Hand-over after the visit to the instrument dealer

The customer supplies and services laboratory instruments for hospitals and drug makers. They want a benchtop freezing-point osmometer with a twenty-position carousel, about 400 a year. Their labs now measure samples one by one, and somebody has to stand there.

What they need:
- Twenty samples run unattended, at two minutes a sample or less. An urgent one can go in without unloading the rest.
- No more than 25 µL a sample, 0 to 1,500 mOsm/kg, repeating within 3 mOsm/kg. Nothing may carry over between samples.
- Staff fill the batch at another bench, carry it over and set it on.
- Results on 80 mm thermal paper (rolls 40 mm across, 12 mm core), changed from the front. Two DE-9 serial sockets, for a computer and a barcode scanner.
- Mains 100 to 240 V through an IEC C14 inlet, rated 80 W. IEC 61010-1 applies.
- At most 460 mm wide, 360 deep and 310 high, cables apart. At most 12 kg, since one technician carries it.
- Rooms up to 30 °C. Urine and serum get spilled, and must not reach the drives or electronics.
- People lean on things: 50 N down on the carousel's rim, and 20 N on the edge of anything left open for a paper change.
- The dealer's technicians change the measuring probe on site with ordinary hand tools, and without setting heights.

Cost: a middle-priced instrument. It has to look at home in a hospital, but nobody pays for show.

Our side: we are a small instrument builder, with sheet metal and machining in house. Our moulder's press takes nothing over about 300 mm, and two people assemble by hand.

**Design reasoning**

**What has to meet at one point**

At 1,500 mOsm/kg a sample freezes at 1,500 × 1.86 mK = 2.8 °C below zero. I supercool to about -6 °C, start the freezing with a knock, and read the plateau. So a cold well, a thermistor and an impactor must all meet one hanging tube, then let go so that the carousel can turn.

I could lower the carousel onto a fixed well. The spindle would then have to slide as well as turn, and the turntable, whose skirt runs 2 mm above its pedestal, would have to sit 25 mm higher. I raise the well instead, by 25 mm.

The next question is whether the probe can stay fixed while the well pushes the tube up to it. That saves a motor, but the probe has to be wiped between samples. I wipe it by turning half a pitch and dipping it through slit blotting card over a 5 mm hole in the disc. A fixed probe can't dip, and the well's 20 mm nose can't pass that hole. So there are two lifts: well from below, probe from above, 40 mm down.

The cooler sets the tube circle. A 30 mm thermoelectric module needs a casing 38 mm wide, which rises between the neighbouring tubes. With 8 mm tubes it would touch them at a radius of about 23 / sin 18° = 74 mm. I take 84 mm, which leaves 3 mm a side. The disc is 182 mm across, and a printer door of 129 mm fits beside it.

**Turning and locking the carousel**

A stepper drives the spindle through a toothed belt, 18 to 72 teeth. Direct drive would give 2.6 mm a step at the tubes; 4:1 gives 0.66 mm and forty full steps a position. Torque is no issue: about 0.0015 kg m² stopped from 36°/s in 0.05 s takes 0.02 N m, against 0.5 rated. A slit wheel on the spindle confirms each index and marks home.

The hand on the rim sizes the spindle: 50 N × 91 mm = 4,550 N mm. On 8 mm of 303 stainless that is 91 MPa, under half of yield. The two 608 bearings, 42 mm apart, take 108 N each.

For loading, one thumb screw frees the turntable. A skirt reaches 1 mm below the tubes' tips, so the loaded turntable stands on any bench. A pin clocks it on the spindle. The pin stands 6.5 mm proud and the screw engages by 6 mm, so a wrongly clocked turntable can't be locked. The smoked cover stays still, held by its flat edge in the fascia's slot, and has a 14 mm hole for an urgent tube.

**Two lifts on one pair of rods**

Probe and well must share an axis, so both carriages run on the same two 8 mm ground rods, and dowels locate what they carry. I expect 0.2 mm between the axes, to be measured. The carriages are one milled piece used twice. Each lift has a stepper with a Tr8x2 screw, which locks itself, so neither needs a brake.

The well carriage weighs about 0.6 kg and meets the probe's 3 N spring: 9 N in all. The motor gives 2π × 0.3 × 0.06 N m / 2 mm = 57 N, and I count on 40. The probe's driver is held to 0.3 A, so that a jam sees about 50 N at most. The probe slides in its holder on the spring. The well lifts the tube 1 mm off the disc, and the spring seats it, so no height needs setting.

**Getting to -6 °C**

Air in the cabinet can be warmer than the room, so I size for 35 °C. Some 36 W into a ducted sink of about 0.6 K/W puts the hot side at 57 °C. With the block at -10 °C, the module spans 67 K. I buy the 72 K grade, because a common 66 K one leaves less reserve. The well is bored to the tube's tapers. I estimate 43 to 59 s to -6 °C in 35 °C air. Foam, an O-ring and potted leads keep dew off the module.

A 20 µL sample stands 3.4 mm deep in the tube's tip. The thermistor sits in a 0.8 mm thin-walled sheath in a PVC body, so that little cabinet heat runs down to the sample. The impactor is a small push solenoid on the casing. Its pin rests 1 mm clear of cold metal, so ice can't hold it.

**Shell, sheet and mouldings**

The housing is too big for the moulder's press. In 1.2 mm steel it would weigh about 1.8 kg more than in 3 mm ABS and bring the instrument to 11.8 kg, with 22 mm corners to weld. I vacuum form it in ABS and rout the openings. A formed wall varies in thickness, so the printer door closes on a moulded frame that carries its stops, strike and printer bosses.

Fascia, door, frame, turntable stand and slit wheel fit the press and are moulded. Chassis, shelf, rear panel and the brackets of module and printer are laser-cut galvanised steel, bent where they need it. The tower's plates and carriages are 6061 aluminium, with locating holes finished in one set-up. Motors, bushings, fans, supply, display and printer are bought.

The open door rests on two stays. A 20 N push at its top edge, 115 mm from the pivots, puts 20 × 115 / 28 / 2 = 41 N on each, and 15 MPa at the root.

**Spills, leads and power**

A black tray lines the bay behind the fascia's slot, and the skirt covers the spindle's opening. The tray's front edge lies over the turntable's motor and its notch over the cooler, so a spill must not run off there. Its floor is 2.5 mm under the tubes' tips, too close for a bent flange, so strips 1.5 mm high are bonded along the notch and along both sides in the slot. The rear corners are welded. A bead of silicone fills the 1 mm joint at the front, where the fascia lies at least 0.5 mm lower, so that a spill runs out over it. Air enters through the floor and the left side, away from the samples, and leaves at the rear.

The well's leads hang in a loop between two clamps; the probe's comes down on its own and joins them at the second clamp. The 12 V sensors have smaller plugs than the 5 V ones, so those can't be swapped. A 100 W, 12 V supply feeds five fused branches.

**Building and opening it**

The spindle, both lifts and the cooler go together on one base plate at the bench, and that module screws onto its bracket in the chassis. The housing, with fascia, display and printer fitted, then comes down over it. Its leads plug in just inside the rear hatch. The bead between tray and fascia is then put in through the slot, before the turntable goes on; it has to be cut if the housing comes off again.

To change a probe, the technician runs the carriage down over an empty position, switches off, opens the hatch, frees the lead and undoes one thumb screw. The carriage must be down: from home, the 60 mm lift that brings the sensor's tip clear of the holder would meet the roof.

**Against the brief**

- Twenty positions, urgent sample, loading elsewhere: met.
- Sample volume: met, 20 µL.
- Two minutes a sample: to be tested; cooling takes up to about a minute of it.
- Range, repeatability, carry-over: to be tested.
- Paper, serial sockets, inlet, mains voltage: met. The door takes a roll 80 mm wide and 40 mm across on an 11.8 mm spindle; there are two DE-9 sockets, a C14 inlet and a 100 to 240 V supply.
- 80 W: to be measured. Everything on at once would take 8.2 A or 98 W, so the firmware keeps printing, moves and knocks apart. The most is then printing while a sample cools, 4 + 1.5 = 5.5 A or 66 W. I buy a supply of at least 85% efficiency, which draws 66 / 0.85 = 78 W. That is only 2 W under, on currents partly estimated; if it comes out higher, the firmware must print with the cooler off.
- Size: met, 412 × 322 × 277 mm over screws and nameplate. Mass: met, 10.0 kg.
- 30 °C room: to be tested; sized for 35.
- Spills: missed. The tray holds back what lands on it, but the gaps at its sides, where the fascia climbs up to 8 mm above it, are open to what runs down the slot's edges, and the well has no drain, so liquid can reach drives and electronics. Two things have to be worked out before release: a seal for those gaps that still lets the housing come off, and a way to lead what drips into the well or past it clear of solenoid, fan and motors. All of it must be tested with liquid, with the block cold too, and for what it costs in cooling. The model has neither the side seal nor any means of leading drips off.
- 50 N on the rim: met, 91 MPa in the spindle. 20 N on the open door: met, under 20 MPa even beside the paper opening, where ABS yields at about 40.
- Probe change: to be tried; the reach past the tower and the height under the roof are tight. If the probe doesn't come out, the holder needs a slit that lets the sensor leave sideways.
- IEC 61010-1: open, and to be tested. The slot is 20 mm high above the cover, so a finger can get under the probe, which comes down with up to 50 N. It needs a guard or an interlock, which the model doesn't have yet. Cost: not costed.

Some weak spots stay open. The impactor has no sensor, and its bore is its only bearing: the firmware must report a sample that doesn't freeze at the knock, and the bore's wear has to be tested. Several like plugs, such as display and ports, are told apart only by their places and their leads' routes; they need different keying before release.

design.py (build123d, millimetres) builds the pieces and their assembly, and ends with product, the parts list, where each made piece names the folder of its shop programs. Its other words: bodies: what moves as one, the first standing still; joins: how the copies of a body hold; joints: a tree, each at 0 in the pose drawn; stops: copies that meet at the end of a range; couples: gears, screws, belts and cables; followers: pushed along until they touch; springs: their two ends; cables: drawn only; order: each copy with the way it comes from, and how far; show: about six seconds of the product at work; bends: pressed aside as the other moves; yearly: how many are made in a year; spec: the ratings, loads, sizes and flows of such a product; drives: what moves each axis; tools: tool points with their payload. Part 1 of 4:

FILE: design.py
"""Twenty-position freezing-point osmometer: a carousel, a cooling well that rises, a probe that descends and an impactor."""
from functools import cache
from math import acos, cos, pi, radians, sin, sqrt, tan

from build123d import *


# ---------------------------------------------------------------- housing
WIDTH, DEPTH, HEIGHT, REAR_HEIGHT = 406, 320, 277, 271
FOOT_H, FOOT_D, FOOT_X, FOOT_Y = 27, 23, 167, 132
LIP_Z, KNEE_Y = 74, -21
DECK_SLOPE, FACE_LEAN, REAR_LEAN, SIDE_DRAFT = 25, 15, 5, 1
WALL, CORNER_R, EDGE_R, KNEE_R = 3, 22, 5, 2
VENT_COUNT, VENT_PITCH, VENT_W, VENT_L, VENT_Y, VENT_V = 13, 7.5, 3, 76, 15, 58
SIDE_SCREW_Y, SIDE_SCREW_V = (-88, 136), 10
BAY_W, BAY_TOP, BAY_FRONT = 180, 92, -75  # opening under the fascia
HATCH, HATCH_V = (330, 138), 147  # service opening in the rear wall
NOTCH_W, NOTCH_H, NOTCH_X = 154, 57, 100  # opening round the rear sockets
BOSS_D, BOSS_H, BOSS_PILOT = 10, 8, (7, 2)  # bonded inside the formed wall, each with its pilot in a hole


def slope(degrees):
    return tan(radians(degrees))


def polar(radius, degrees):
    return radius * cos(radians(degrees)), radius * sin(radians(degrees))


def grid(dx, dy, x=0, y=0):
    return [(x + i * dx / 2, y + k * dy / 2) for k in (-1, 1) for i in (-1, 1)]


def pair(dx, y=0, x=0):
    return [(x - dx / 2, y), (x + dx / 2, y)]


# Each outer wall has a plane: u across, v up along the wall, w out of it.
LIP_Y = -DEPTH / 2 + (LIP_Z - FOOT_H) * slope(SIDE_DRAFT)
KNEE_Z = LIP_Z + (KNEE_Y - LIP_Y) * slope(DECK_SLOPE)
FACE = Plane((0, KNEE_Y, KNEE_Z), (1, 0, 0), (0, *polar(1, 180 - FACE_LEAN)))
DECK = Plane((0, KNEE_Y, KNEE_Z), (1, 0, 0), (0, *polar(1, 90 + DECK_SLOPE)))
LIP = Plane((0, -DEPTH / 2, FOOT_H), (1, 0, 0), (0, *polar(1, 180 - SIDE_DRAFT)))
REAR = Plane((0, DEPTH / 2, FOOT_H), (-1, 0, 0), (0, *polar(1, REAR_LEAN)))
LEFT = Plane((-WIDTH / 2, 0, FOOT_H), (0, -1, 0), (-cos(radians(SIDE_DRAFT)), 0, sin(radians(SIDE_DRAFT))))
RIGHT = Plane((WIDTH / 2, 0, FOOT_H), (0, 1, 0), (cos(radians(SIDE_DRAFT)), 0, sin(radians(SIDE_DRAFT))))
SIDES = ((LEFT, -1), (RIGHT, 1))

# ---------------------------------------------------------------- fascia, panels, printer door
AXIS_X, AXIS_Y = -86, -63  # the turntable's axis
FASCIA_W, FASCIA_T, FASCIA_TOP, FASCIA_FRONT, FASCIA_R = 195, 3, 131, -123, 5
SLOT_W, SLOT_TOP, SLOT_FRONT = 176, 183, -47.5
DISH_R, DISH_BACK, DISH_TOP, DISH_ROOF = 152, 3, 82, 40
PEDESTAL_R, PEDESTAL_Z, PEDESTAL_DRAFT, COLLAR_H, SPINDLE_HOLE = 55, 130, 3, 2.5, 22
FASCIA_STUDS = ((FACE, pair(140, 110, AXIS_X)), (DECK, pair(150, -100, AXIS_X)))
STUD_HEAD, STUD_L, STUD_SLOT = (20, 1.2), 10, (17, 4.6)  # the head lies in a recess, so the nut clamps the wall against it and not against the bond
BADGE, BADGE_V = (71, 26), 107
NAMEPLATE, NAMEPLATE_AT = (59, 26), (-135, 25)
PANEL_X = 111  # the middle of the key panel and of the door
KEY_PANEL, KEY_PANEL_V, KEY_PANEL_T = (146, 92), -72, 1
WINDOW, WINDOW_V, WINDOW_LAP = (94, 20), -47, 2
KEY, KEY_AT = (26, 18), pair(70, -80, PANEL_X)
DISPLAY_BOARD, DISPLAY_HOLES = (144, 52), grid(132, 32)
DOOR_W, DOOR_BOTTOM, DOOR_TOP, DOOR_GAP, DOOR_RIM = 129, 11, 132, 0.7, 6
FRAME_W, FRAME_V, FRAME_T, FRAME_LIP, FRAME_PLAY = 164, (32, 137.5), 3, (1.2, 1.5), 0.1  # behind the door's opening, which its lip enters
CATCH_NOTCH, STRIKE_T = (32, 136.5), 2.2  # width and top of the notch over the door; the frame's strike lies in it
PIVOT_V, PIVOT_D, PIVOT_L = DOOR_BOTTOM + DOOR_RIM, 5, 5
DOOR_STOP, DOOR_STOPS = (20, 8), [*pair(DOOR_W + 10, 123), *pair(DOOR_W + 10, 50)]
STAY, STAY_X, STAY_V, STAY_L = (3, 13), 62.8, 19.8, 35
RIB_T, RIB_X, RIB_H = 1.8, 57, 7
CHUTE_V, CHUTE_H, CHUTE_SLOPE, CHUTE_PITCH = 99.5, 17.5, 20, 24
PAPER_W, PAPER_BOTTOM, PAPER_TOP, SILL_V = 84, 40.5, 71, 34
CHEEK_W, CHEEK_TOP_H, CHEEK_BOTTOM_H, CHEEK_PITCH = 9, 11, 6, 18
CHEEK_X = (PAPER_W + CHEEK_W) / 2
ROLL_D, ROLL_L, ROLL_V, ROLL_W, ROLL_SPINDLE_D = 40, 80, 58, -24, 11.8
CATCH, CATCH_V, CATCH_STEM, STEM_V, CATCH_TRAVEL = (30, 18, 5), 126.5, (14, 8), 123, 3.5
BOLT_W, BOLT_T, BOLT_BOTTOM, BOLT_TOP, SPRING_RIB_V, CATCH_SPRING_L = 20, 7, 109, 135.2, 104, 12
GUIDE_L, GUIDE_H, GUIDE_PLAY = 25, 3, 0.2  # ribs beside the bolt
PRINTER_T, PRINTER_HALF, PRINTER_BACK, PRINTER_TOP = 1.2, 66.5, -50, 120  # printer bracket
PRINTER_BOSSES = grid(153, 72, 0, 76)
MECHANISM_V, MECHANISM_HOLES = 100, pair(80, 100)
CONTROLLER_V, CONTROLLER_HOLES = 55, grid(84, 44, 0, 55)

# ---------------------------------------------------------------- turntable
POSITIONS, TUBE_R, LOADED = 20, 84, range(-3, 4)
STEP = 360 / POSITIONS
STATION_Y = AXIS_Y + TUBE_R
DISC_R, DISC_Z, DISC_T, DISC_LAND_R, DISC_LAND_H = 91, 154, 4, 64, 1
TUBE_D, TUBE_HOLE, TUBE_RIM_D, TUBE_RIM_T, TUBE_DROP, TUBE_WALL = 8, 8.3, 10.5, 1, 25, 0.75
TUBE_SHAPE = ((TUBE_D / 2, 0), (3.7, -16), (2.3, -19), (2.1, -TUBE_DROP + 1), (1.3, -TUBE_DROP))
WIPE_HOLE, WIPE_SLIT, TAB = 5, (4.6, 0.3), (10, 7)
WIPER_R, WIPER_T, WIPER_SIGHT_R = 89, 0.5, 72
COVER_R, COVER_T, COVER_FLAT_W, COVER_SLOT, STAT_HOLE = 93, 3, SLOT_W - 1, 16, 14
COVER_Z = DISC_Z + DISC_T + DISC_LAND_H + 1
FLANGE_D, FLANGE_T, HUB_D, POST_D, POST_TOP, HUB_SCREW_R = 40, 8, 17.5, 12, 188, 14.5
DISC_PIN_R = 15  # a dowel clocks the disc on the knob
STAND_D, STAND_T, STAND_Z = 84, 2.5, DISC_Z + DISC_T - TUBE_DROP - 1  # on a bench the turntable stands on this skirt, with the tubes hanging free
SPIGOT_D, SPIGOT_H, HEAD_D, KNOB_Z, TAKE_OFF = 10, 9, 19, STAND_Z + 1, 11  # the turntable is lifted by TAKE_OFF and drawn forward
DRIVE_PIN_R, DRIVE_PIN_L, DRIVE_PIN_OUT, LOCK_GRIP = 7.3, 12, 6.5, 6  # the lock screw reaches its thread only once the knob has dropped over the pin
THUMB_D, THUMB_H, LOCK_L, LOCK_THREAD = 17, 15, POST_TOP - KNOB_Z - SPIGOT_H + LOCK_GRIP, 13
SPINDLE_D, SPINDLE_END, LOWER_BEARING_Z, UPPER_BEARING_Z = 8, 39, 65, 107
BEARING_D, BEARING_W = 22, 7  # 608
PILOT_D, HOUSING_SCREW_R = 25, 20
BELT_PITCH, SMALL_TEETH, LARGE_TEETH, BELT_CENTRES, MOTOR_ANGLE, PULLEY_Z = 2, 18, 72, 73, 20, 44  # GT2, 240 long
MOTOR_X, MOTOR_Y = (a + b for a, b in zip((AXIS_X, AXIS_Y), polar(BELT_CENTRES, MOTOR_ANGLE)))
# A stepper slips by four steps at a time, 1.8 degrees here; that takes a slit 0.9 off the beam and darkens it.
INDEX_R, INDEX_SLIT, INDEX_T, INDEX_TOP, INDEX_RIM = 28, 1.2, 2, 4.5, (1.6, 8.5)
TRAY_T, TRAY_H, TRAY_HALF, TRAY_Y, TRAY_ROOF, TRAY_GAP, TRAY_NOTCH = 1, 55, 92.5, (-17, 30.5), 4, 34, (42, -5.5)  # lines the bay behind the slot
TRAY_POSTS, TRAY_POST_H, TRAY_RING_T = [*pair(44, -42), *pair(72, -13)], 60, 1.5
TRAY_LIP = 3, 1.5  # width and height of the strips on the tray's open edges; they end 1 under the tubes' tips

# ---------------------------------------------------------------- lift tower; x counts from the turntable's axis
MOTOR_W, MOTOR_HOLES, MOTOR_PILOT = 42.3, grid(31, 31), 22  # NEMA 17
BASE_Z, BASE_T, BASE_FRONT, BASE_REAR, BASE_WING = 62, 6, -116, 144, (94, -8)
BASE_TOP = BASE_Z + BASE_T
BASE_SCREWS = [(-30, -108), (80, -108), (-30, 136), (30, 136)]
TOWER_W, ROD_D, ROD_L, ROD_SPAN, ROD_Y, SCREW_Y, LEAD = 82, 8, 170, 60, 72, 86, 2
UPRIGHT_Y, UPRIGHT_T, UPRIGHT_SCREWS, UPRIGHT_DOWELS = 116, 8, 70, 24
MID_Z, MID_T, MID_FRONT, MID_EAR = 147, 8, 36, (19, 58, 5)
TOP_Z, TOP_T, TOP_FRONT = 223, 8, 62
CARRIAGE_H, CARRIAGE_W, CARRIAGE_FRONT, CARRIAGE_REAR, CARRIAGE_BAR, BUSHING_D = 24, 32, 38, 100, 24, 15
NUT_SEAT, NUT_PCD = 7, 16
LOAD_SCREWS, LOAD_DOWELS, DOWEL_D = pair(22, 49.5), [(0, 43), (0, 57)], 3  # the dowels keep probe and well on one axis within 0.2
FLAG_SCREW_Y, FLAG_SCREW_Z, FORK_PITCH, FORK_RISE = 93, (6, 13), 19, (6, 13)
FORK_X = CARRIAGE_W / 2 + 0.5
FORK_SCREWS = [(0, AXIS_Y + INDEX_R + s * FORK_PITCH / 2) for s in (-1, 1)]
OVERTRAVEL, WELL_TRAVEL, WELL_SPARE, PROBE_TRAVEL = 2, 25, 1, 40
TUBE_LIFT, PROBE_GIVE = 1, 4  # the well lifts the tube off the disc, and the sprung probe presses it into its seat with 3 N
TRAY_Z = BASE_TOP + TRAY_RING_T + TRAY_POST_H
STRIKE, STRIKE_GAP = 2.5, 2  # the plunger's free stroke, and how far it flies to the tube
WELL_Z, PROBE_Z = BASE_TOP + OVERTRAVEL, TOP_Z - OVERTRAVEL - CARRIAGE_H
LIFT_FORKS = [(FORK_X, z + rise - BASE_TOP) for z, rise in zip((WELL_Z, PROBE_Z), FORK_RISE)]  # each switches 4 from home
SENSOR_X, SENSOR_Y, SENSOR_PITCH = 27, 43, 8
STRIPPER_Z, STRIPPER_W, STRIPPER_SCREWS = 176, 36, 26
PROBE_D, PROBE_L, PROBE_LEAD_ROOM, PROBE_COLLAR, PROBE_NECK, PROBE_SPRING = 8, 50, 44, (12, 2), 7, (9, 10)
NEEDLE_D, NEEDLE_L, NEEDLE_OUT = 0.8, 30, 24.5  # a thin sheath in a plastic body, so that little heat runs down to the sample
HOLDER_T, HOLDER_W, HOLDER_REAR, KEEPER_WEB, KEEPER_SCREW = 14, 16, 60.5, 9, 17
SHOULDER_Z = DISC_Z + DISC_T + TUBE_RIM_T + PROBE_TRAVEL
PROBE_SEAT = PROBE_Z + CARRIAGE_H + HOLDER_T - SHOULDER_Z

# ---------------------------------------------------------------- cooler; y counts from the station, z from the heat sink's top
# The ducted fins give about 0.6 K/W, which holds the block at -10 C in a room at 35 C.
FIN_L, FIN_T, FIN_H, FIN_PITCH, FIN_COUNT, FIN_FIRST = 100, 1.2, 22, 4, 11, -26
PLENUM_L, PLENUM_W = 14, 38  # between the outer fins, so that the fan's air also reaches the channels behind its hub
SINK_LEFT, SINK_RIGHT, SINK_T, SINK_FRONT, SINK_REAR = -FIN_L / 2 - PLENUM_L, FIN_L / 2, 6, -26.6, 41
SINK_Z = WELL_Z + CARRIAGE_H + SINK_T
TEC_W, TEC_T, BLOCK_FOOT, BLOCK_D, BLOCK_TOP = 30, 4, 4, 13, 26
WELL_RIM = DISC_Z + DISC_T + TUBE_LIFT - WELL_TRAVEL - SINK_Z  # where the rim of a seated tube lies
WELL_DRILL, WELL_PLAY, TEC_LEADS, LEAD_D, THERMISTOR_Y, SEAL_T = 4.2, (0.1, 0.02), 25, 1.6, 10, 3
CASING, CASING_SCREWS, NOSE_D, FOAM_D, FOAM_T, FOAM_ROOM = (38, 49, 20), grid(26, 40), 20, 22, 10, 9
CASING_DOWELS, THERMOSTAT_X = [(-6, -20), (6, 20)], 4
BLOCK_SEAT, BLOCK_PLAY, RING_D, RING_CORD, RING_ROOM = TEC_T + BLOCK_FOOT, 0.3, 24, 2.5, 1.95  # the O-ring, 90 Shore A, is squeezed by 22%, and presses the block on the module with about 0.6 MPa
STRIKE_Z, SOLENOID_D, SOLENOID_L, PIN_D, PIN_HOLE, BUSH_D, BUSH_L = 13, 15, 24, 2, 3, 10, 6
PLUNGER_SPRING, SPRING_FLOOR, POLE_GAP = (4.5, 9), 4, 0.5  # the spring lies in a pocket of the solenoid's pole, which leaves this gap to the core at the end of the stroke
CORE_AT = SPRING_FLOOR + PLUNGER_SPRING[1]
PIN_RELIEF = (6, 2.3)  # across and deep: at rest the pin stands 1 clear of the cold metal, so that ice can't hold it
RETAINER_Y, RETAINER_SCREWS = CASING[1] / 2 + SOLENOID_L + STRIKE + 2, pair(24, 36.5)
SINK_FAN_Y, SINK_FAN_PITCH, SINK_FAN_L, GUARD_T, DUCT_T = -6, 32, 28, 0.6, 1
SINK_FAN_Z = -SINK_T / 2 - SINK_FAN_PITCH / 2
CLAMP, CLAMP_PITCH, CLAMP_SCREWS, SINK_CLAMP = (8, 29, 5), 3.2, [(0, -11), (0, 11)], (46, 27.5)
LEAD_PLACE, LEAD_ROOM = 1, 1.3  # the module's two leads lie side by side under a step of the clamp
SINK_CLAMP_SCREWS = [(SINK_CLAMP[0], SINK_CLAMP[1] + y) for _, y in CLAMP_SCREWS]

# ---------------------------------------------------------------- chassis and electronics
CHASSIS_T, CHASSIS_PLAY, FLANGE_V, REAR_WALL_V = 1.5, 0.4, 18, 60
FLOOR_Z = FOOT_H + CHASSIS_T
FLOOR_VENT, FLOOR_VENT_PITCH, FLOOR_VENTS = (50, 4), 8, ((-160, 0, 25, 0), (100, -92, 17, 90))  # x, y, count, turn: the fans draw their air here, not past the samples
BRACKET_T, BRACKET_X, BRACKET_Y = 2, (-40, 92), (-99, 127)
BRACKET_SCREWS = [(AXIS_X + x, y) for x in (-28, 80) for y in (-86, 114)]
BELT_GUARD_T, BELT_GUARD_H, BELT_GUARD_Y = 1, 30, (-92, -12.5)
BRACKET_SEATS = [Pos(x, y, FLOOR_Z + BRACKET_T + BELT_GUARD_T * (y < 0)) for x, y in BRACKET_SCREWS]
SHELF_T, SHELF_X, SHELF_W, SHELF_Y, SHELF_L, SHELF_Z, SHELF_FOOT = 1.2, 105, 142, 45, 154, 72, 16
SHELF_SCREWS = grid(SHELF_W + SHELF_FOOT + 2, 120)
SUPPLY, SUPPLY_AT, SUPPLY_HOLES = (97, 129, 30), (98, 15), [(0, -32), (0, 32)]
EARTH_AT, PANEL_EARTH_AT = (160, 98), (-140, -56)
INLET_AT, INLET_CUT, INLET_SCREWS = (-140, 30), (47.5, 28), [(0, -20), (0, 20)]  # IEC 60320 C14 with switch and fuses
PORT_AT, PORT_BOARD, PORT_PITCH, PORT_HOLES, PORT_GAP, JACK_PITCH = (-62, 30), (84, 40), 40, pair(74, 14), 6.5, 25  # DE-9
REAR_PANEL, REAR_PANEL_T, REAR_SCREWS = (364, 162), 1.2, grid(350, 146)
REAR_FAN_U, REAR_FAN_PITCH = -110, 71.5
PCB_T, STACK_H = 1.6, 11
MAIN_Z, MAIN_BOARD, MAIN_HOLES = SHELF_Z + 8, (136, 150), [(-60, 0), (-60, 69), (-60, -69), (60, -69), (60, 69)]
RAIL_POSTS, RAIL_POST_H, RAIL_T, RAIL_CLAMP = MAIN_HOLES[:2], 40, 5, (-87, 33)
RAIL_CLAMP_SCREWS = [(RAIL_CLAMP[0], RAIL_CLAMP[1] + y) for _, y in CLAMP_SCREWS]
CPU_X, CPU_BOARD, CPU_HOLES = 32, (60, 104), grid(50, 94)
STACK_PINS = ((-17, 32), (21, 8))  # x on the processor board, pins in each of two rows
# Sockets on the application board: kind, x, y, turn
SOCKETS = {"turntable motor": ("XH4", -62, -54, 90), "well motor": ("XH4", -62, -34, 90), "probe motor": ("XH4", -62, -14, 90),
           "cooler": ("VH2", -61, 12, 90), "solenoid": ("XH2", -62, 23, 90), "sink fan": ("XH2", -62, 33, 90),
           "block thermistor": ("XH3", -62, 45, 90), "probe": ("XH3", -62, 57, 90),
           "turntable home": ("XH3", -4, -56, 90), "well home": ("XH3", -4, -43, 90), "probe home": ("XH3", -4, -30, 90),
           "tube sensor": ("PH3", -4, -17, 90), "turntable sensor": ("PH3", -4, -4, 90),  # 12 V: too small for the plugs of the 5 V home sensors
           "supply": ("VH2", 14, 68, 0), "rear fan": ("XH2", -26, 70.5, 0), "ports": ("IDC10", -9, 68, 0),
           "display": ("IDC10", 30, 68, 0), "printer": ("XH4", 48, 69, 0)}  # what hangs on the housing and the rear panel plugs in just inside the hatch
DISPLAY_SOCKETS = {"main": ("IDC10", 0, -18.5, 0), "left key": ("XH2", 35, -20, 0), "right key": ("XH2", -35, -20, 0)}
PORT_SOCKETS = {"main": ("IDC10", 0, -13, 0)}
SOCKET_SIZE = {"XH2": (7.4, 5.8, 9.8), "XH3": (9.9, 5.8, 9.8), "XH4": (12.4, 5.8, 9.8), "PH3": (7.9, 4.5, 8), "VH2": (7.9, 8.5, 16.5), "IDC10": (20.3, 8.9, 13)}

PRESS, PIN_PRESS, BEARING_PRESS = 0.03, 0.02, 0.015  # by which the seats of rods, of pins and of the bearings (N7) are under size
SLIP = 0.03  # by which the seats of the bonded bushings, and the holes that slip over a dowel or the drive pin, are over size
PITCH = {2: 0.4, 2.5: 0.45, 3: 0.5, 4: 0.7, 5: 0.8, 6: 1}
CLINCH = {3: (4.2, 6.3, 1.5), 4: (5.4, 7.9, 2)}  # shank, body, height
UP = (Align.CENTER, Align.CENTER, Align.MIN)
DOWN = (Align.CENTER, Align.CENTER, Align.MAX)
CUT = Mode.SUBTRACT
FLIP = Rot(180, 0, 0)


# ================================================================ shared features
def turned(*profile):
    """A solid of revolution about z through (radius, z) points."""
    with BuildPart() as part:
        with BuildSketch(Plane.XZ):
            Polygon(*profile, align=None)
        revolve(axis=Axis.Z)
    return part.part


def blind(d, depth):
    """A drilled hole down from z = 0, with the drill's point."""
    return turned((0, 0), (0, -depth - 0.3 * d), (d / 2, -depth), (d / 2, 0))


def tapped(d, depth):
    """A blind thread down from z = 0; the tap drill goes three pitches deeper."""
    core, end = (d - PITCH[d]) / 2, depth + 3 * PITCH[d]
    return turned((0, 0), (0, -end - 0.6 * core), (core, -end), (core, -depth), (d / 2, -depth), (d / 2, 0))


def sunk(depth):
    """Clearance and countersink for an ISO 10642 M3 screw, down from z = 0."""
    return turned((0, 0), (0, -depth), (1.7, -depth), (1.7, -1.7), (3.4, 0))


def folded(t, *corners):
    """The section of a sheet along its middle line, with an inside radius of one thickness."""
    with BuildSketch() as section:
        with BuildLine():
            FilletPolyline(*corners, radius=1.5 * t)
        trace(line_width=t)
    return section.sketch


def rims(part, d, z):
    """The round edges of diameter d at height z."""
    return [e for e in part.edges().filter_by(GeomType.CIRCLE) if abs(e.radius - d / 2) < 0.02 and abs(e.arc_center.Z - z) < 0.01]


def creases(part, above):
    """The edges above a height at which two faces meet at an angle."""
    found = []
    for edge in part.edges():
        faces = [f for f in part.faces() if any(edge.is_same(e) for e in f.edges())]
        if edge.center().Z > above and len(faces) == 2 and faces[0].normal_at(edge @ 0.5).dot(faces[1].normal_at(edge @ 0.5)) < 0.99:
            found.append(edge)
    return found


def on(plane, u=0, v=0, w=0):
    return plane.location * Pos(u, v, w)


def side_view(plane, v, w):
    point = on(plane, 0, v, w).position
    return point.Y, point.Z


# ================================================================ skin
@cache
def housing_body(inset=0, below=0, ease=0):
    """The stepped outer form, smaller all round by inset, carried on below the rim, and with its edges rounder by ease."""
    low = FOOT_H - below
    with BuildPart() as body:
        with BuildSketch(Plane.YZ):
            Polygon((-DEPTH / 2 - below * slope(SIDE_DRAFT), low), (DEPTH / 2 + below * slope(REAR_LEAN), low),
                    (DEPTH / 2 - (REAR_HEIGHT - FOOT_H) * slope(REAR_LEAN), REAR_HEIGHT),
                    (KNEE_Y + (HEIGHT - KNEE_Z) * slope(FACE_LEAN), HEIGHT), (KNEE_Y, KNEE_Z), (LIP_Y, LIP_Z), align=None)
            if inset:
                offset(amount=-inset, kind=Kind.INTERSECTION)
        extrude(amount=WIDTH, both=True)
        with BuildSketch(Plane.XZ):
            Polygon(*[(s * (WIDTH / 2 - inset - (z - FOOT_H) * slope(SIDE_DRAFT)), z) for s, z in ((-1, low), (1, low), (1, 300), (-1, 300))], align=None)
        extrude(amount=DEPTH, both=True, mode=Mode.INTERSECT)
        fillet([e for e in body.edges() if abs((e % 0.5).Z) > 0.9 and e.center().Y < LIP_Y + 10], CORNER_R - inset)
        fillet([e for e in body.edges().filter_by(Axis.X) if abs(e.center().Z - KNEE_Z) < 5], KNEE_R + inset)
        fillet(creases(body.part, low + inset + 1), EDGE_R - inset + ease)
    return body.part


def door_outline(gap, bottom):
    """The door's outline, larger by gap at its sides and top."""
    with BuildSketch() as outline:
        with Locations((0, bottom)):
            RectangleRounded(DOOR_W + 2 * gap, DOOR_TOP + gap - bottom, 3 + gap, align=(Align.CENTER, Align.MIN))
    return outline.sketch


def housing_openings():
    """What is routed through each wall, as sketches in that wall's plane."""
    with BuildSketch() as face:
        with Locations((AXIS_X, (BAY_TOP - 8) / 2)):
            RectangleRounded(BAY_W, BAY_TOP + 8, 4)
        with Locations((PANEL_X, 0)):
            add(door_outline(DOOR_GAP + FRAME_LIP[0] + FRAME_PLAY, DOOR_BOTTOM - DOOR_GAP))
        with Locations((PANEL_X, CATCH_NOTCH[1])):
            RectangleRounded(CATCH_NOTCH[0], 20, 3.5, align=(Align.CENTER, Align.MAX))
    with BuildSketch() as deck:
        with Locations((AXIS_X, (BAY_FRONT + 8) / 2)):
            RectangleRounded(BAY_W, 8 - BAY_FRONT, 4)
        with Locations((PANEL_X, WINDOW_V)):
            RectangleRounded(WINDOW[0] + 2 * WINDOW_LAP + 0.6, WINDOW[1] + 2 * WINDOW_LAP + 0.6, 3.5)
    with BuildSketch() as rear:
        with Locations((0, HATCH_V)):
            RectangleRounded(*HATCH, 8)
        with Locations((-NOTCH_X, (NOTCH_H - 10) / 2)):
            RectangleRounded(NOTCH_W, NOTCH_H + 10, 4)
    with BuildSketch() as left:
        with Locations((-VENT_Y, VENT_V)), GridLocations(VENT_PITCH, 0, VENT_COUNT, 1):
            SlotOverall(VENT_L, VENT_W, rotation=90)
    return {"face": (FACE, face.sketch), "deck": (DECK, deck.sketch), "rear": (REAR, rear.sketch), "left": (LEFT, left.sketch)}


def stud_seats(spots):
    """The recesses for the heads of the fascia's studs, and the slots through which the studs come in at a slant."""
    with BuildSketch() as recesses, Locations(*spots):
        Circle(STUD_HEAD[0] / 2 + 1.5)
    with BuildSketch() as slots, Locations(*spots):
        SlotOverall(*STUD_SLOT, rotation=90)
    return recesses.sketch, slots.sketch


HOUSING_HOLES = [(DECK, 8, KEY_AT), (DECK, BOSS_PILOT[0] + 0.1, [(PANEL_X + u, WINDOW_V + v) for u, v in DISPLAY_HOLES]),
                 (REAR, BOSS_PILOT[0] + 0.1, [(u, HATCH_V + v) for u, v in REAR_SCREWS]),
                 *[(plane, 4.5, [(s * y, SIDE_SCREW_V) for y in SIDE_SCREW_Y]) for plane, s in SIDES]]


@cache
def make_housing():
    with BuildPart() as part:
        add(housing_body())
        add(housing_body(WALL, 10), mode=CUT)
        for plane, sketch in housing_openings().values():
            extrude(plane.offset(-WALL - 1) * sketch, amount=20, mode=CUT)
        for plane, spots in FASCIA_STUDS:
            for sketch, depth in zip(stud_seats(spots), (STUD_HEAD[1], WALL + 1)):
                extrude(plane.offset(-depth) * sketch, amount=depth + 1, mode=CUT)
        for plane, d, spots in HOUSING_HOLES:
            with Locations(*[on(plane, u, v) for u, v in spots]):
                Cylinder(d / 2, 2 * WALL + 2, mode=CUT)
    return part.part


# The fascia has its origin on the turntable's axis at the floor.
FASCIA_PLACE, FASCIA_PULL = Pos(AXIS_X, AXIS_Y, 0), Rot(45, 0, 0)
FASCIA_FACE, FASCIA_DECK = (Plane(Pos(0, -AXIS_Y, 0) * plane.location) for plane in (FACE, DECK))


def pedestal(inset):
    """The round stand under the turntable, which runs back into the deck."""
    with BuildPart() as part:
        with BuildSketch(Plane.XY.offset(PEDESTAL_Z - inset)):
            Circle(PEDESTAL_R - inset)
            Rectangle(2 * (PEDESTAL_R - inset), 30, align=(Align.CENTER, Align.MIN))
        extrude(amount=-45, taper=-PEDESTAL_DRAFT)
        fillet(part.edges().group_by(Axis.Z)[-1].filter_by(lambda e: e.center().Y < 29), 4 - inset)
        with Locations((0, 0, PEDESTAL_Z - inset)):
            Cone(15 - inset, 12 - inset, COLLAR_H, align=UP)
    return part.part


def dish(grow):
    """The scoop above the slot, with its sloping roof."""
    roof = Plane(on(FASCIA_FACE, 0, DISH_TOP, FASCIA_T).position, (1, 0, 0), (0, *polar(1, DISH_ROOF)))
    with BuildPart() as part:
        with Locations((0, DISH_BACK - AXIS_Y - DISH_R, SLOT_TOP - 10)):
            Cylinder(DISH_R + grow, 60, rotation=(0, 0, -90), align=UP)
        split(bisect_by=roof.offset(grow), keep=Keep.BOTTOM)
    return part.part


def fascia_front(reach):
    """All that lies in front of the housing's face and deck, with the knee rounded."""
    with BuildPart() as part:
        with BuildSketch(Plane.YZ) as side:
            Polygon(side_view(FASCIA_FACE, reach, 0), side_view(FASCIA_FACE, reach, reach), side_view(FASCIA_DECK, -reach, reach),
                    side_view(FASCIA_DECK, -reach, 0), side_view(FASCIA_FACE, 0, 0), align=None)
            fillet(side.vertices().sort_by_distance(side_view(FASCIA_FACE, 0, 0))[0], KNEE_R + 1)
        extrude(amount=reach, both=True)
    return part.part


@cache
def fascia_plate():
    """The bent plate with its rounded rim."""
    bend = 90 - FACE_LEAN - DECK_SLOPE
    with BuildPart() as part:
        with BuildSketch(Plane.YZ) as side:
            Polygon(side_view(FASCIA_FACE, FASCIA_TOP, 0), side_view(FASCIA_FACE, FASCIA_TOP, FASCIA_T), side_view(FASCIA_FACE, FASCIA_T * slope(bend / 2), FASCIA_T),
                    side_view(FASCIA_DECK, FASCIA_FRONT, FASCIA_T), side_view(FASCIA_DECK, FASCIA_FRONT, 0), side_view(FASCIA_FACE, 0, 0), align=None)
            fillet(side.vertices().sort_by_distance(side_view(FASCIA_FACE, 0, 0))[:2], KNEE_R + 1)
        extrude(amount=FASCIA_W / 2, both=True)
        fillet([e for e in part.edges().filter_by(GeomType.LINE) if abs(e.length - FASCIA_T) < 0.01], FASCIA_R)
        outer = [f for f in part.faces().filter_by(GeomType.PLANE) if f.area > 5000 and f.normal_at().Z > 0]
        fillet([e for f in outer for e in f.edges() if abs(e.center().X) > 1 or abs(e.center().Z - KNEE_Z) > 20], 2)
    return part.part


@cache
def fascia_blank():
    """The fascia's show side: plate and pedestal, solid and without the slot."""
    with BuildPart() as part:
        add(fascia_plate())
        add(pedestal(0) & fascia_front(250))
        add(dish(FASCIA_T) - fascia_front(250))
        add(dish(0), mode=CUT)
    return part.part


@cache
def make_fascia(drilled=True):
    with BuildPart() as part:
        add(fascia_blank())
        add(pedestal(FASCIA_T), mode=CUT)
        with Locations((0, SLOT_FRONT - AXIS_Y, SLOT_TOP)):
            Box(SLOT_W, 80, 70, align=(Align.CENTER, Align.MIN, Align.MAX), mode=CUT)
        if drilled:
            with Locations((0, 0, PEDESTAL_Z)):
                Cylinder(SPINDLE_HOLE / 2, 10, mode=CUT)
    return part.part


def make_boss():
    with BuildPart() as part:
        Cone(BOSS_D / 2, BOSS_D / 2 - 0.15, BOSS_H, align=UP)
        Cylinder(BOSS_PILOT[0] / 2, BOSS_PILOT[1], align=DOWN)
        Hole(2)  # seat of an M3 heat-set insert
    return part.part


def make_badge():
    with BuildPart() as part:
        with BuildSketch():
            Ellipse(BADGE[0] / 2, BADGE[1] / 2)
        extrude(amount=1.5)
    return part.part


def make_nameplate():
    with BuildPart() as part:
        with BuildSketch():
            RectangleRounded(*NAMEPLATE, 1.5)
        extrude(amount=1.5)
    return part.part


def make_key_panel():
    with BuildPart() as part:
        with BuildSketch():
            RectangleRounded(*KEY_PANEL, 2)
            with Locations((0, WINDOW_V - KEY_PANEL_V)):
                RectangleRounded(*WINDOW, 2, mode=CUT)
            with Locations(*[(u - PANEL_X, v - KEY_PANEL_V) for u, v in KEY_AT]):
                RectangleRounded(KEY[0] + 0.6, KEY[1] + 0.6, 2.8, mode=CUT)
        extrude(amount=KEY_PANEL_T)
    return part.part


def make_display_filter():
    with BuildPart() as part:
        with BuildSketch():
            RectangleRounded(WINDOW[0] + 2 * WINDOW_LAP, WINDOW[1] + 2 * WINDOW_LAP, 3.5)
        extrude(amount=-2)
    return part.part


# ================================================================ printer door; v counts from the knee, w from the face
@cache
def door_blank():
    """The door's show side, solid, down to the plane of its pivots."""
    with BuildPart() as part:
        with BuildSketch(Plane.XY.offset(-DOOR_RIM)):
            with Locations((0, (DOOR_BOTTOM + DOOR_TOP) / 2)):
                RectangleRounded(DOOR_W, DOOR_TOP - DOOR_BOTTOM, 3)
        extrude(amount=DOOR_RIM, taper=1.5)
        with BuildSketch(Plane.YZ):  # the lower edge is round about the pivots
            with Locations((PIVOT_V, -DOOR_RIM)):
                Rectangle(20, 20, align=(Align.MAX, Align.MIN))
                Circle(DOOR_RIM - 0.05, mode=CUT)
        extrude(amount=DOOR_W, both=True, mode=CUT)
        with Locations((0, (SILL_V + PAPER_BOTTOM) / 2)):
            Box(PAPER_W - 0.4, PAPER_BOTTOM - SILL_V, 1.4, align=UP)
    return part.part


@cache
def make_door():
    with BuildPart() as part:
        add(door_blank())
        with BuildSketch(Plane.XY.offset(-DOOR_RIM)):
            with Locations((0, (DOOR_BOTTOM + DOOR_TOP) / 2 + 0.75)):
                RectangleRounded(DOOR_W - 5, DOOR_TOP - DOOR_BOTTOM - 6.5, 2)
            with Locations((0, DOOR_TOP)):
                Rectangle(BOLT_W + 2, 10)
            with Locations(*DOOR_STOPS):
                Rectangle(DOOR_STOP[0] + 2, DOOR_STOP[1] + 2)
        extrude(amount=DOOR_RIM - WALL, mode=CUT)
        with BuildSketch(Plane.XY.offset(-WALL)):  # keeps the wall even behind the sill
            with Locations((0, PAPER_BOTTOM)):
                RectangleRounded(PAPER_W - 4, 2 * (PAPER_BOTTOM - SILL_V) - 3, 1)
        extrude(amount=1.4, mode=CUT)
        with BuildSketch(Plane.XY.offset(-WALL)):  # stays: they meet the lower stops from behind when the door is open
            with Locations(*pair(2 * STAY_X, STAY_V)):
                Rectangle(*STAY)
        extrude(amount=-STAY_L, taper=0.6)
        with BuildSketch(Plane.XY.offset(-WALL)):  # ribs that take a push on the open door to the stays
            with Locations(*pair(2 * RIB_X, STAY_V)):
                Rectangle(RIB_T, DOOR_TOP - STAY_V - 5, align=(Align.CENTER, Align.MIN))
            with Locations(*pair(RIB_X + STAY_X, STAY_V + 4)):
                Rectangle(STAY_X - RIB_X, RIB_T)
        extrude(amount=-RIB_H, taper=0.6)
        with BuildSketch(Plane.XY.offset(-WALL)):  # the chute turns the printed paper down and out over the tear edge
            with Locations((0, PAPER_TOP + 2)), GridLocations(CHUTE_PITCH, 0, 4, 1):
                Rectangle(RIB_T, CHUTE_V - PAPER_TOP, align=(Align.CENTER, Align.MIN))
        extrude(amount=-CHUTE_H, taper=0.6)
        with BuildSketch(Plane.YZ) as chute:
            turn = (CHUTE_V, -1 - (CHUTE_V - PAPER_TOP) * slope(CHUTE_SLOPE))
            Polygon((PAPER_TOP, -1), turn, (CHUTE_V, -STAY_L), (PAPER_TOP, -STAY_L), align=None)
            fillet(chute.vertices().sort_by_distance(turn)[0], 13)
        extrude(amount=PAPER_W / 2, both=True, mode=CUT)
        with Locations(*[(s * (DOOR_W / 2 + PIVOT_L / 2 - 1), PIVOT_V, -DOOR_RIM) for s in (-1, 1)]):
            Cylinder(PIVOT_D / 2, PIVOT_L + 2, rotation=(0, 90, 0))
        with BuildSketch(Plane.XY.offset(-WALL)):  # seat of the catch spring
            with Locations((0, SPRING_RIB_V - 1)):
                Rectangle(12, 2)
        extrude(amount=-6.5, taper=1)
        with BuildSketch(Plane.XY.offset(-WALL)):  # guides that keep the bolt from skewing
            with Locations(*pair(BOLT_W + GUIDE_PLAY + RIB_T, SPRING_RIB_V)):
                Rectangle(RIB_T, GUIDE_L, align=(Align.CENTER, Align.MIN))
        extrude(amount=-GUIDE_H)
        with BuildSketch():
            with Locations((0, (PAPER_BOTTOM + PAPER_TOP) / 2)):
                Rectangle(PAPER_W, PAPER_TOP - PAPER_BOTTOM)
            with Locations((0, STEM_V - CATCH_TRAVEL / 2)):
                RectangleRounded(CATCH_STEM[0] + 0.4, CATCH_STEM[1] + CATCH_TRAVEL, 1)
            with Locations(*grid(2 * CHEEK_X, CHEEK_PITCH, 0, ROLL_V)):
                Circle(1.45)
        extrude(amount=-DOOR_RIM, mode=CUT)
    return part.part


def make_door_frame(drilled=True):
    """Carries the door's stops, the strike of its catch and the printer bracket, so that none of them depends on the thickness of the formed wall."""
    (bottom, top), window = FRAME_V, door_outline(DOOR_GAP, 0)
    with BuildPart() as part:
        with BuildSketch(Plane.XY.offset(-WALL)):
            with Locations((0, (bottom + top) / 2)):
                RectangleRounded(FRAME_W, top - bottom, 3)
            add(window, mode=CUT)
            with Locations(*DOOR_STOPS):
                RectangleRounded(*DOOR_STOP, 1)
            with Locations((0, BOLT_TOP + 0.5)):  # room for the bolt
                Rectangle(BOLT_W + 2, 10, align=(Align.CENTER, Align.MAX), mode=CUT)
        extrude(amount=-FRAME_T)
        with BuildSketch(Plane.XY.offset(-WALL)):  # lip
            add(door_outline(DOOR_GAP + FRAME_LIP[0], 0))
            add(window, mode=CUT)
            Rectangle(FRAME_W, 2 * bottom, mode=CUT)
        extrude(amount=FRAME_LIP[1])
        with BuildSketch(Plane.XY.offset(-WALL)):  # strike
            with Locations((0, CATCH_NOTCH[1] - FRAME_PLAY)):
                RectangleRounded(CATCH_NOTCH[0] - 4 * FRAME_PLAY, 20, 3.5, align=(Align.CENTER, Align.MAX))
            add(window, mode=CUT)
        extrude(amount=STRIKE_T)
        with BuildSketch(Plane.XY.offset(-WALL - FRAME_T)):  # rib that bridges the bolt's room
            with Locations((0, top)):
                Rectangle(DOOR_W, RIB_T, align=(Align.CENTER, Align.MAX))
        extrude(amount=-RIB_H, taper=1)
        with Locations(*[Pos(u, v, -WALL) * FLIP for u, v in PRINTER_BOSSES]):
            Cone(BOSS_D / 2, BOSS_D / 2 - 0.15, BOSS_H, align=UP)
            Cone(1.6, 1.75, BOSS_H, align=UP, mode=CUT)
            if drilled:  # seat of an M3 heat-set insert
                Hole(2)
    return part.part


def make_cheek():
    """Guards the paper's edge; the origin is level with the roll."""
    with BuildPart() as part:
        with BuildSketch(Plane.YZ):
            Polygon((SILL_V - ROLL_V, 0), (PAPER_TOP - ROLL_V, 0), (PAPER_TOP - ROLL_V, CHEEK_TOP_H), (SILL_V - ROLL_V, CHEEK_BOTTOM_H), align=None)
        extrude(amount=CHEEK_W / 2, both=True)
        with Locations(*[Pos(0, s * CHEEK_PITCH / 2) * FLIP for s in (-1, 1)]):
            add(tapped(2.5, 5), mode=CUT)
    return part.part


def make_roll_bracket():
    """The foot lies on the door's back, under the cheek's screws."""
    leg = PAPER_W / 2 - 0.5 - CHEEK_X
    with BuildPart() as part:
        extrude(Plane.XZ * folded(1, (6, -0.5), (leg, -0.5), (leg, ROLL_W + WALL - 11)), amount=15, both=True)
        fillet(part.edges().filter_by(Axis.X).group_by(Axis.Z)[0], 8)
        with Locations((0, -CHEEK_PITCH / 2), (0, CHEEK_PITCH / 2)):
            Hole(1.45)
        with Locations((leg, 0, ROLL_W + WALL)):
            Cylinder(ROLL_SPINDLE_D / 2 + 0.15, 4, rotation=(0, 90, 0), mode=CUT)
    return part.part


def roll_spindle_profile():
    r = ROLL_SPINDLE_D / 2
    return [(0, -3), (7.5, -3), (8, -2.5), (8, 0), (r, 0), (r, PAPER_W - 0.6), (r - 0.5, PAPER_W - 0.1), (1.9, PAPER_W - 0.1), (1.9, PAPER_W + 1.4),
            (2.5, PAPER_W + 1.4), (2.5, PAPER_W + 6.4), (1.9, PAPER_W + 7), (0, PAPER_W + 7)]


def make_roll_spindle():
    with BuildPart() as part:
        with BuildSketch(Plane.XZ):
            Polygon(*roll_spindle_profile(), align=None)
        revolve(axis=Axis.Z)
    return part.part


def make_catch():
    """The finger slide; the origin is the middle of its stem, on the door's face."""
    with BuildPart() as part:
        with BuildSketch():
            with Locations((0, CATCH_V - STEM_V)):
                RectangleRounded(*CATCH[:2], 5)
        extrude(amount=CATCH[2])
        fillet(part.edges().group_by(Axis.Z)[-1], 2)
        with BuildSketch():
            RectangleRounded(*CATCH_STEM, 1.5)
        extrude(amount=-WALL - 0.25)
        with Locations(*[Pos(x, y, -WALL - 0.25) * FLIP for x, y in pair(7)]):
            add(blind(1.7, 6.2), mode=CUT)
    return part.part


def make_catch_bolt():
    """Reaches behind the frame's strike; its nose slopes so that the door slams shut."""
    top, bottom = BOLT_TOP - STEM_V, BOLT_BOTTOM - STEM_V
    with BuildPart() as part:
        with BuildSketch(Plane.YZ):
            Polygon((bottom, 0), (bottom, -BOLT_T), (-4.5, -BOLT_T), (-4.5, -4), (top - 3, -4), (top, -1), (top, 0), align=None)
        extrude(amount=BOLT_W / 2, both=True)
        with Locations(*pair(7)):
            Hole(1.2)
        with Locations(Pos(0, bottom, -BOLT_T / 2) * Rot(90, 0, 0)):
            add(blind(4.2, CATCH_SPRING_L - (BOLT_BOTTOM - SPRING_RIB_V)), mode=CUT)
    return part.part


def make_catch_spring():
    return ring(4, 3.2, CATCH_SPRING_L)


def make_printer_bracket():
    """Carries the printer; its two forks keep the door's pivots against the housing."""
    t, side, seat = PRINTER_T, PRINTER_HALF + PRINTER_T / 2, -WALL - BOSS_H - PRINTER_T / 2
    back = PRINTER_BACK - t / 2
    with BuildPart() as part:
        extrude(Plane.XZ.offset(-PRINTER_TOP) * folded(t, (-82, seat), (-side, seat), (-side, back), (side, back), (side, seat), (82, seat)), amount=PRINTER_TOP - 32)
        extrude(Plane.XZ.offset(-32) * folded(t, (-side, seat - 6), (-side, back), (side, back), (side, seat - 6)), amount=6)
        extrude(Plane.XZ.offset(-26) * folded(t, (-side, -WALL - 0.3), (-side, back), (side, back), (side, -WALL - 0.3)), amount=18)
        with BuildSketch(Plane.YZ):
            with Locations((PIVOT_V, -DOOR_RIM / 2)):
                SlotCenterToCenter(DOOR_RIM, PIVOT_D + 0.4, rotation=90)
        extrude(amount=side + t, both=True, mode=CUT)
        with Locations(*PRINTER_BOSSES, *MECHANISM_HOLES):
            Hole(1.7)
        with Locations(*CONTROLLER_HOLES):
            Hole(CLINCH[3][0] / 2)
        with BuildSketch(Plane.XY.offset(back)):
            with Locations((0, MECHANISM_V - 8)):
                SlotOverall(44, 8)
        extrude(amount=t, both=True, mode=CUT)
    return part.part


# ================================================================ turntable
def make_turntable():
    with BuildPart() as part:
        with BuildSketch():
            Circle(DISC_R)
            with PolarLocations(TUBE_R, POSITIONS):
                Circle(TUBE_HOLE / 2, mode=CUT)
            with PolarLocations(TUBE_R, POSITIONS, STEP / 2):
                Circle(WIPE_HOLE / 2, mode=CUT)
        extrude(amount=DISC_T)
        with BuildSketch(Plane.XY.offset(DISC_T)):
            Circle(DISC_LAND_R)
            with PolarLocations(DISC_LAND_R, 2):  # recesses for the wiper's tab
                RectangleRounded(2 * TAB[1] + 1, TAB[0] + 1, 3, mode=CUT)
        extrude(amount=DISC_LAND_H)
        Hole(HUB_D / 2)
        with Locations((0, DISC_PIN_R)):
            Hole((DOWEL_D + SLIP) / 2)
        chamfer(rims(part.part, HUB_D, 0), 0.4)
        with Locations((0, 0, DISC_T + DISC_LAND_H)), PolarLocations(HUB_SCREW_R, 3):
            add(sunk(DISC_T + DISC_LAND_H), mode=CUT)
    return part.part


def make_wiper_ring():
    with BuildPart() as part:
        with BuildSketch():
            Circle(WIPER_R)
            Circle(DISC_LAND_R + 0.4, mode=CUT)
            with Locations((DISC_LAND_R, 0)):
                RectangleRounded(2 * TAB[1], TAB[0], 3)
            with PolarLocations(TUBE_R + 3, POSITIONS):
                SlotCenterToCenter(6, TUBE_RIM_D + 2, mode=CUT)
            with PolarLocations(WIPER_SIGHT_R, POSITIONS):
                Circle(3.5, mode=CUT)
            with PolarLocations(TUBE_R, POSITIONS, STEP / 2):  # crossed slits: the probe pushes through, and the four flaps wipe it
                Rectangle(*WIPE_SLIT, mode=CUT)
                Rectangle(*WIPE_SLIT, rotation=90, mode=CUT)
        extrude(amount=WIPER_T)
    return part.part


def tube_blank():
    return turned((0, TUBE_RIM_T), (0, -TUBE_DROP), *TUBE_SHAPE[::-1], (TUBE_RIM_D / 2, 0), (TUBE_RIM_D / 2, TUBE_RIM_T))


def make_sample_tube():
    """Hangs by its rim at z = 0; the narrow tip holds 20 microlitres."""
    with BuildPart() as part:
        add(tube_blank())
        with BuildSketch(Plane.XZ):
            Polygon((0, TUBE_RIM_T), (0, TUBE_WALL - TUBE_DROP), (0.9, TUBE_WALL - TUBE_DROP), *[(r - TUBE_WALL, z + 0.3) for r, z in TUBE_SHAPE[3:0:-1]],
                    (TUBE_D / 2 - TUBE_WALL, TUBE_RIM_T), align=None)
        revolve(axis=Axis.Z, mode=CUT)
    return part.part


def make_cover():
    """Its flat rear part lies in the fascia's slot, which keeps it from turning."""
    with BuildPart() as part:
        with BuildSketch() as outline:
            Circle(COVER_R)
            with Locations((0, DISC_R)):
                Rectangle(COVER_FLAT_W, DISC_R - sqrt(COVER_R ** 2 - COVER_FLAT_W ** 2 / 4), align=(Align.CENTER, Align.MAX))
                Rectangle(COVER_FLAT_W, 10, align=(Align.CENTER, Align.MIN), mode=CUT)
            fillet(outline.vertices().group_by(Axis.Y)[-1], 6)
            with Locations((0, TUBE_R + 1)):
                Rectangle(COVER_SLOT, COVER_SLOT + 2, mode=CUT)
            Circle(HUB_D / 2 + 0.2, mode=CUT)
            with Locations(polar(TUBE_R, 270 - STEP)):  # for loading an urgent sample
                Circle(STAT_HOLE / 2, mode=CUT)
        extrude(amount=COVER_T)
    return part.part


def make_thrust_washer():
    with BuildPart() as part:
        with BuildSketch():
            Circle(FLANGE_D / 2)
            Circle(HUB_D / 2 + 0.1, mode=CUT)
        extrude(amount=1)
    return part.part


def knob_profile():
    seat, hub, top = DISC_Z - KNOB_Z, COVER_Z + COVER_T + 1 - KNOB_Z, POST_TOP - KNOB_Z
    return [(SPIGOT_D / 2 + 0.5, 0), (HEAD_D / 2, 0), (HEAD_D / 2, seat - FLANGE_T), (FLANGE_D / 2, seat - FLANGE_T), (FLANGE_D / 2, seat),
            (HUB_D / 2 - 0.02, seat), (HUB_D / 2 - 0.02, hub - 0.8), (HUB_D / 2 - 0.8, hub), (POST_D / 2, hub), (POST_D / 2, top),
            (3.3, top), (3.3, SPIGOT_H + 1), (SPIGOT_D / 2, SPIGOT_H + 1), (SPIGOT_D / 2, 0.5)]


def make_knob():
    with BuildPart() as part:
        with BuildSketch(Plane.XZ):
            Polygon(*knob_profile(), align=None)
        revolve(axis=Axis.Z)
        with PolarLocations(HUB_SCREW_R, 6):  # for the disc and the stand in turn
            Hole(1.5)
        with Locations((0, DISC_PIN_R)):
            Hole((DOWEL_D - PIN_PRESS) / 2)
        with Locations(Pos(0, DRIVE_PIN_R) * FLIP):
            add(blind(2 + SLIP, DRIVE_PIN_OUT + 1), mode=CUT)
    return part.part


def stand_blank(inset=0):
    high = DISC_Z - FLANGE_T - STAND_Z - inset
    with BuildPart() as part:
        Cone(STAND_D / 2 - inset, STAND_D / 2 - inset - high * slope(3), high, align=UP)
        fillet(part.edges().group_by(Axis.Z)[-1], 4 - inset)
    return part.part

def make_turntable_stand():
    """A skirt under the knob's flange; it also keeps spills off the spindle."""
    with BuildPart() as part:
        add(stand_blank())
        add(stand_blank(STAND_T), mode=CUT)
        Hole(HEAD_D / 2 + 0.2)
        with PolarLocations(HUB_SCREW_R, 3, 60):
            Hole(1.7)
    return part.part


def lock_screw_profile():
    r = THUMB_D / 2
    return [(0, -LOCK_L), (2.3, -LOCK_L), (3, 0.7 - LOCK_L), (3, 0), (r - 2, 0), (r, 2), (r, THUMB_H - 1.5), (r - 1.5, THUMB_H), (0, THUMB_H)]


def make_lock_screw():
    """A knurled thumb screw, M6; the origin is under its head."""
    with BuildPart() as part:
        with BuildSketch(Plane.XZ):
            Polygon(*lock_screw_profile(), align=None)
        revolve(axis=Axis.Z)
    return part.part


SPINDLE_SHOULDER = UPPER_BEARING_Z + BEARING_W - SPINDLE_END
SPINDLE_SEAT, CLIP_GROOVE, SPINDLE_FLAT = KNOB_Z - SPINDLE_END, LOWER_BEARING_Z - 2.2 - SPINDLE_END, 20


def spindle_profile():
    r, top = SPINDLE_D / 2 - 0.005, SPINDLE_SEAT + SPIGOT_H  # g6, so that the wave washer can preload the inner rings
    return [(0, 0), (r - 0.5, 0), (r, 0.5), (r, CLIP_GROOVE - 0.95), (3.5, CLIP_GROOVE - 0.95), (3.5, CLIP_GROOVE), (r, CLIP_GROOVE),  # DIN 6799 groove
            (r, SPINDLE_SHOULDER), (5.5, SPINDLE_SHOULDER), (5.5, SPINDLE_SHOULDER + 3), (HEAD_D / 2, SPINDLE_SHOULDER + 3), (HEAD_D / 2, SPINDLE_SEAT),
            (SPIGOT_D / 2 - 0.015, SPINDLE_SEAT), (SPIGOT_D / 2 - 0.015, top - 0.6), (SPIGOT_D / 2 - 0.6, top), (0, top)]


def make_spindle():
    r, top = SPINDLE_D / 2, SPINDLE_SEAT + SPIGOT_H
    with BuildPart() as part:
        with BuildSketch(Plane.XZ):
            Polygon(*spindle_profile(), align=None)
        revolve(axis=Axis.Z)
        with Locations((r - 0.5, 0, 0)):  # flat for the index wheel and the pulley's set screw
            Box(2, SPINDLE_D, SPINDLE_FLAT, align=(Align.MIN, Align.CENTER, Align.MIN), mode=CUT)
        with Locations((0, 0, top)):
            add(tapped(6, 12), mode=CUT)
        with Locations(FLIP):
            add(tapped(4, 9), mode=CUT)
        with Locations((0, DRIVE_PIN_R, SPINDLE_SEAT)):
            add(blind(2 - PIN_PRESS, 6), mode=CUT)
    return part.part


SPINDLE_HOUSING_H = UPPER_BEARING_Z + BEARING_W - BASE_TOP


def spindle_housing_profile():
    top, lip, r = SPINDLE_HOUSING_H, LOWER_BEARING_Z - BASE_TOP, (BEARING_D - BEARING_PRESS) / 2
    return [(9.5, lip - 2), (PILOT_D / 2 - 0.5, lip - 2), (PILOT_D / 2 - 0.02, lip - 1.5), (PILOT_D / 2 - 0.02, 0), (25, 0), (25, 5), (15, 5), (15, top),
            (r + 0.5, top), (r, top - 0.5), (r, lip), (9.5, lip)]


def make_spindle_housing():
    """The origin is on the base's top; both bearings lie in one bore."""
    with BuildPart() as part:
        with BuildSketch(Plane.XZ):
            Polygon(*spindle_housing_profile(), align=None)
        revolve(axis=Axis.Z)
        with PolarLocations(HOUSING_SCREW_R, 3, 90):
            Hole(2.25)
        with Locations(Pos(-15, 0, SPINDLE_HOUSING_H / 2) * Rot(0, 90, 0)):
            Cylinder(1.5, 12, mode=CUT)
    return part.part


def make_bearing_spacer():
    with BuildPart() as part:
        Cylinder(BEARING_D / 2 - 0.04, UPPER_BEARING_Z - LOWER_BEARING_Z - BEARING_W, align=UP)
        Hole(9.5)
    return part.part


def make_index_wheel():
    """Keyed on the spindle's flat; the origin is the spindle's end. One slit for each tube passes the home sensor, and one more between two of them marks home."""
    (wall, high), web, hub, draft = INDEX_RIM, INDEX_TOP - INDEX_T, SPINDLE_D / 2 + INDEX_T, 0.12
    with BuildPart() as part:
        with BuildSketch(Plane.XZ):
            Polygon((0, INDEX_TOP), (0, -INDEX_T), (hub, -INDEX_T), (hub + draft, web), (INDEX_R - wall / 2, web), (INDEX_R - wall / 2 + draft, INDEX_TOP - high),
                    (INDEX_R + wall / 2 - draft, INDEX_TOP - high), (INDEX_R + wall / 2, INDEX_TOP), align=None)
        revolve(axis=Axis.Z)
        with BuildSketch():
            Circle(SPINDLE_D / 2 + 0.02)
            with Locations((SPINDLE_D / 2 - 0.48, 0)):
                Rectangle(2, SPINDLE_D, align=(Align.MIN, Align.CENTER), mode=CUT)
        extrude(amount=INDEX_TOP, mode=CUT)
        Hole(2.15)
        with BuildSketch(Plane.XY.offset(INDEX_TOP - high)):
            with PolarLocations(INDEX_R, POSITIONS):
                Rectangle(2 * wall, INDEX_SLIT)
            with PolarLocations(INDEX_R, 1, 90 + STEP / 2):
                Rectangle(2 * wall, INDEX_SLIT)
        extrude(amount=high - INDEX_T - 1.5, taper=0.6, mode=CUT)
    return part.part


def make_drip_tray():
    """Floor, sides, back and roof of the bay; the well rises through its notch. x counts from the turntable's axis."""
    t, (knee, rear), front = TRAY_T, TRAY_Y, SLOT_FRONT + 1
    with BuildPart() as part:
        extrude(Plane.XZ.offset(-knee) * folded(t, (-TRAY_HALF, TRAY_H - 1), (-TRAY_HALF, t / 2), (TRAY_HALF, t / 2), (TRAY_HALF, TRAY_H - 1)), amount=knee - rear + 3.5)
        with BuildSketch(Plane.YZ):  # the sides lean back with the housing's face
            Polygon((knee, 4), (knee + (TRAY_H - 4) * slope(FACE_LEAN), TRAY_H), (knee, TRAY_H), align=None)
        extrude(amount=TRAY_HALF + t, both=True, mode=CUT)
        for x in (TRAY_GAP, 3 - TRAY_HALF):
            extrude(Plane.YZ.offset(x) * folded(t, (knee, t / 2), (rear, t / 2), (rear, TRAY_H), (TRAY_ROOF, TRAY_H)), amount=TRAY_HALF - 3 - TRAY_GAP)
        with BuildSketch():  # side and rear walls meet in welded corners
            with Locations(*pair(2 * TRAY_HALF, rear - 1.75)):
                Rectangle(t, 4.5)
            with Locations(*pair(2 * TRAY_HALF - 3, rear)):
                Rectangle(4, t)
        extrude(amount=TRAY_H - 2)
        with BuildSketch():
            with Locations(*pair(2 * TRAY_HALF - 3, rear - 1.75)):
                Rectangle(4, 4.5)
        extrude(amount=t)
        with BuildSketch():
            with Locations((0, front)):
                RectangleRounded(SLOT_W - 2, knee - front + 10, 2, align=(Align.CENTER, Align.MIN))
        extrude(amount=t)
        with BuildSketch():
            with Locations((0, TRAY_NOTCH[1])):
                RectangleRounded(TRAY_NOTCH[0], 60, 3, align=(Align.CENTER, Align.MIN))
            with Locations(*TRAY_POSTS):
                Circle(1.7)
        extrude(amount=t, mode=CUT)
    return part.part


def make_notch_lip():
    """Bonded on the tray along its open edge at the notch; the sealant also fills the bend at its two ends."""
    (wide, high), (notch, front), back = TRAY_LIP, TRAY_NOTCH, TRAY_Y[1] - 3.5
    with BuildPart() as part:
        with BuildSketch():
            with Locations((0, front - wide)):
                Rectangle(notch + 2 * wide, back - front + wide, align=(Align.CENTER, Align.MIN))
            with Locations((0, back - wide)):
                Rectangle(2 * (TRAY_GAP + wide), wide, align=(Align.CENTER, Align.MIN))
            with Locations(*pair(2 * TRAY_GAP + wide, back - wide)):
                Rectangle(wide, wide + 2, align=(Align.CENTER, Align.MIN))
            with Locations((0, front)):
                RectangleRounded(notch, 60, 3, align=(Align.CENTER, Align.MIN), mode=CUT)
        extrude(amount=high)
    return part.part


def make_side_lip():
    """Bonded on the tray's right edge in the slot; turned over, it fits the left one."""
    (wide, high), knee, edge, front = TRAY_LIP, TRAY_Y[0], SLOT_W / 2 - 1, SLOT_FRONT + 1
    with BuildPart() as part:
        with BuildSketch():
            with Locations((edge, front)):
                Rectangle(wide, knee - front + wide, align=(Align.MAX, Align.MIN))
            with Locations((edge - wide, knee)):
                Rectangle(TRAY_HALF - 1.5 - edge + wide, wide, align=(Align.MIN, Align.MIN))
        extrude(amount=high)
    return part.part
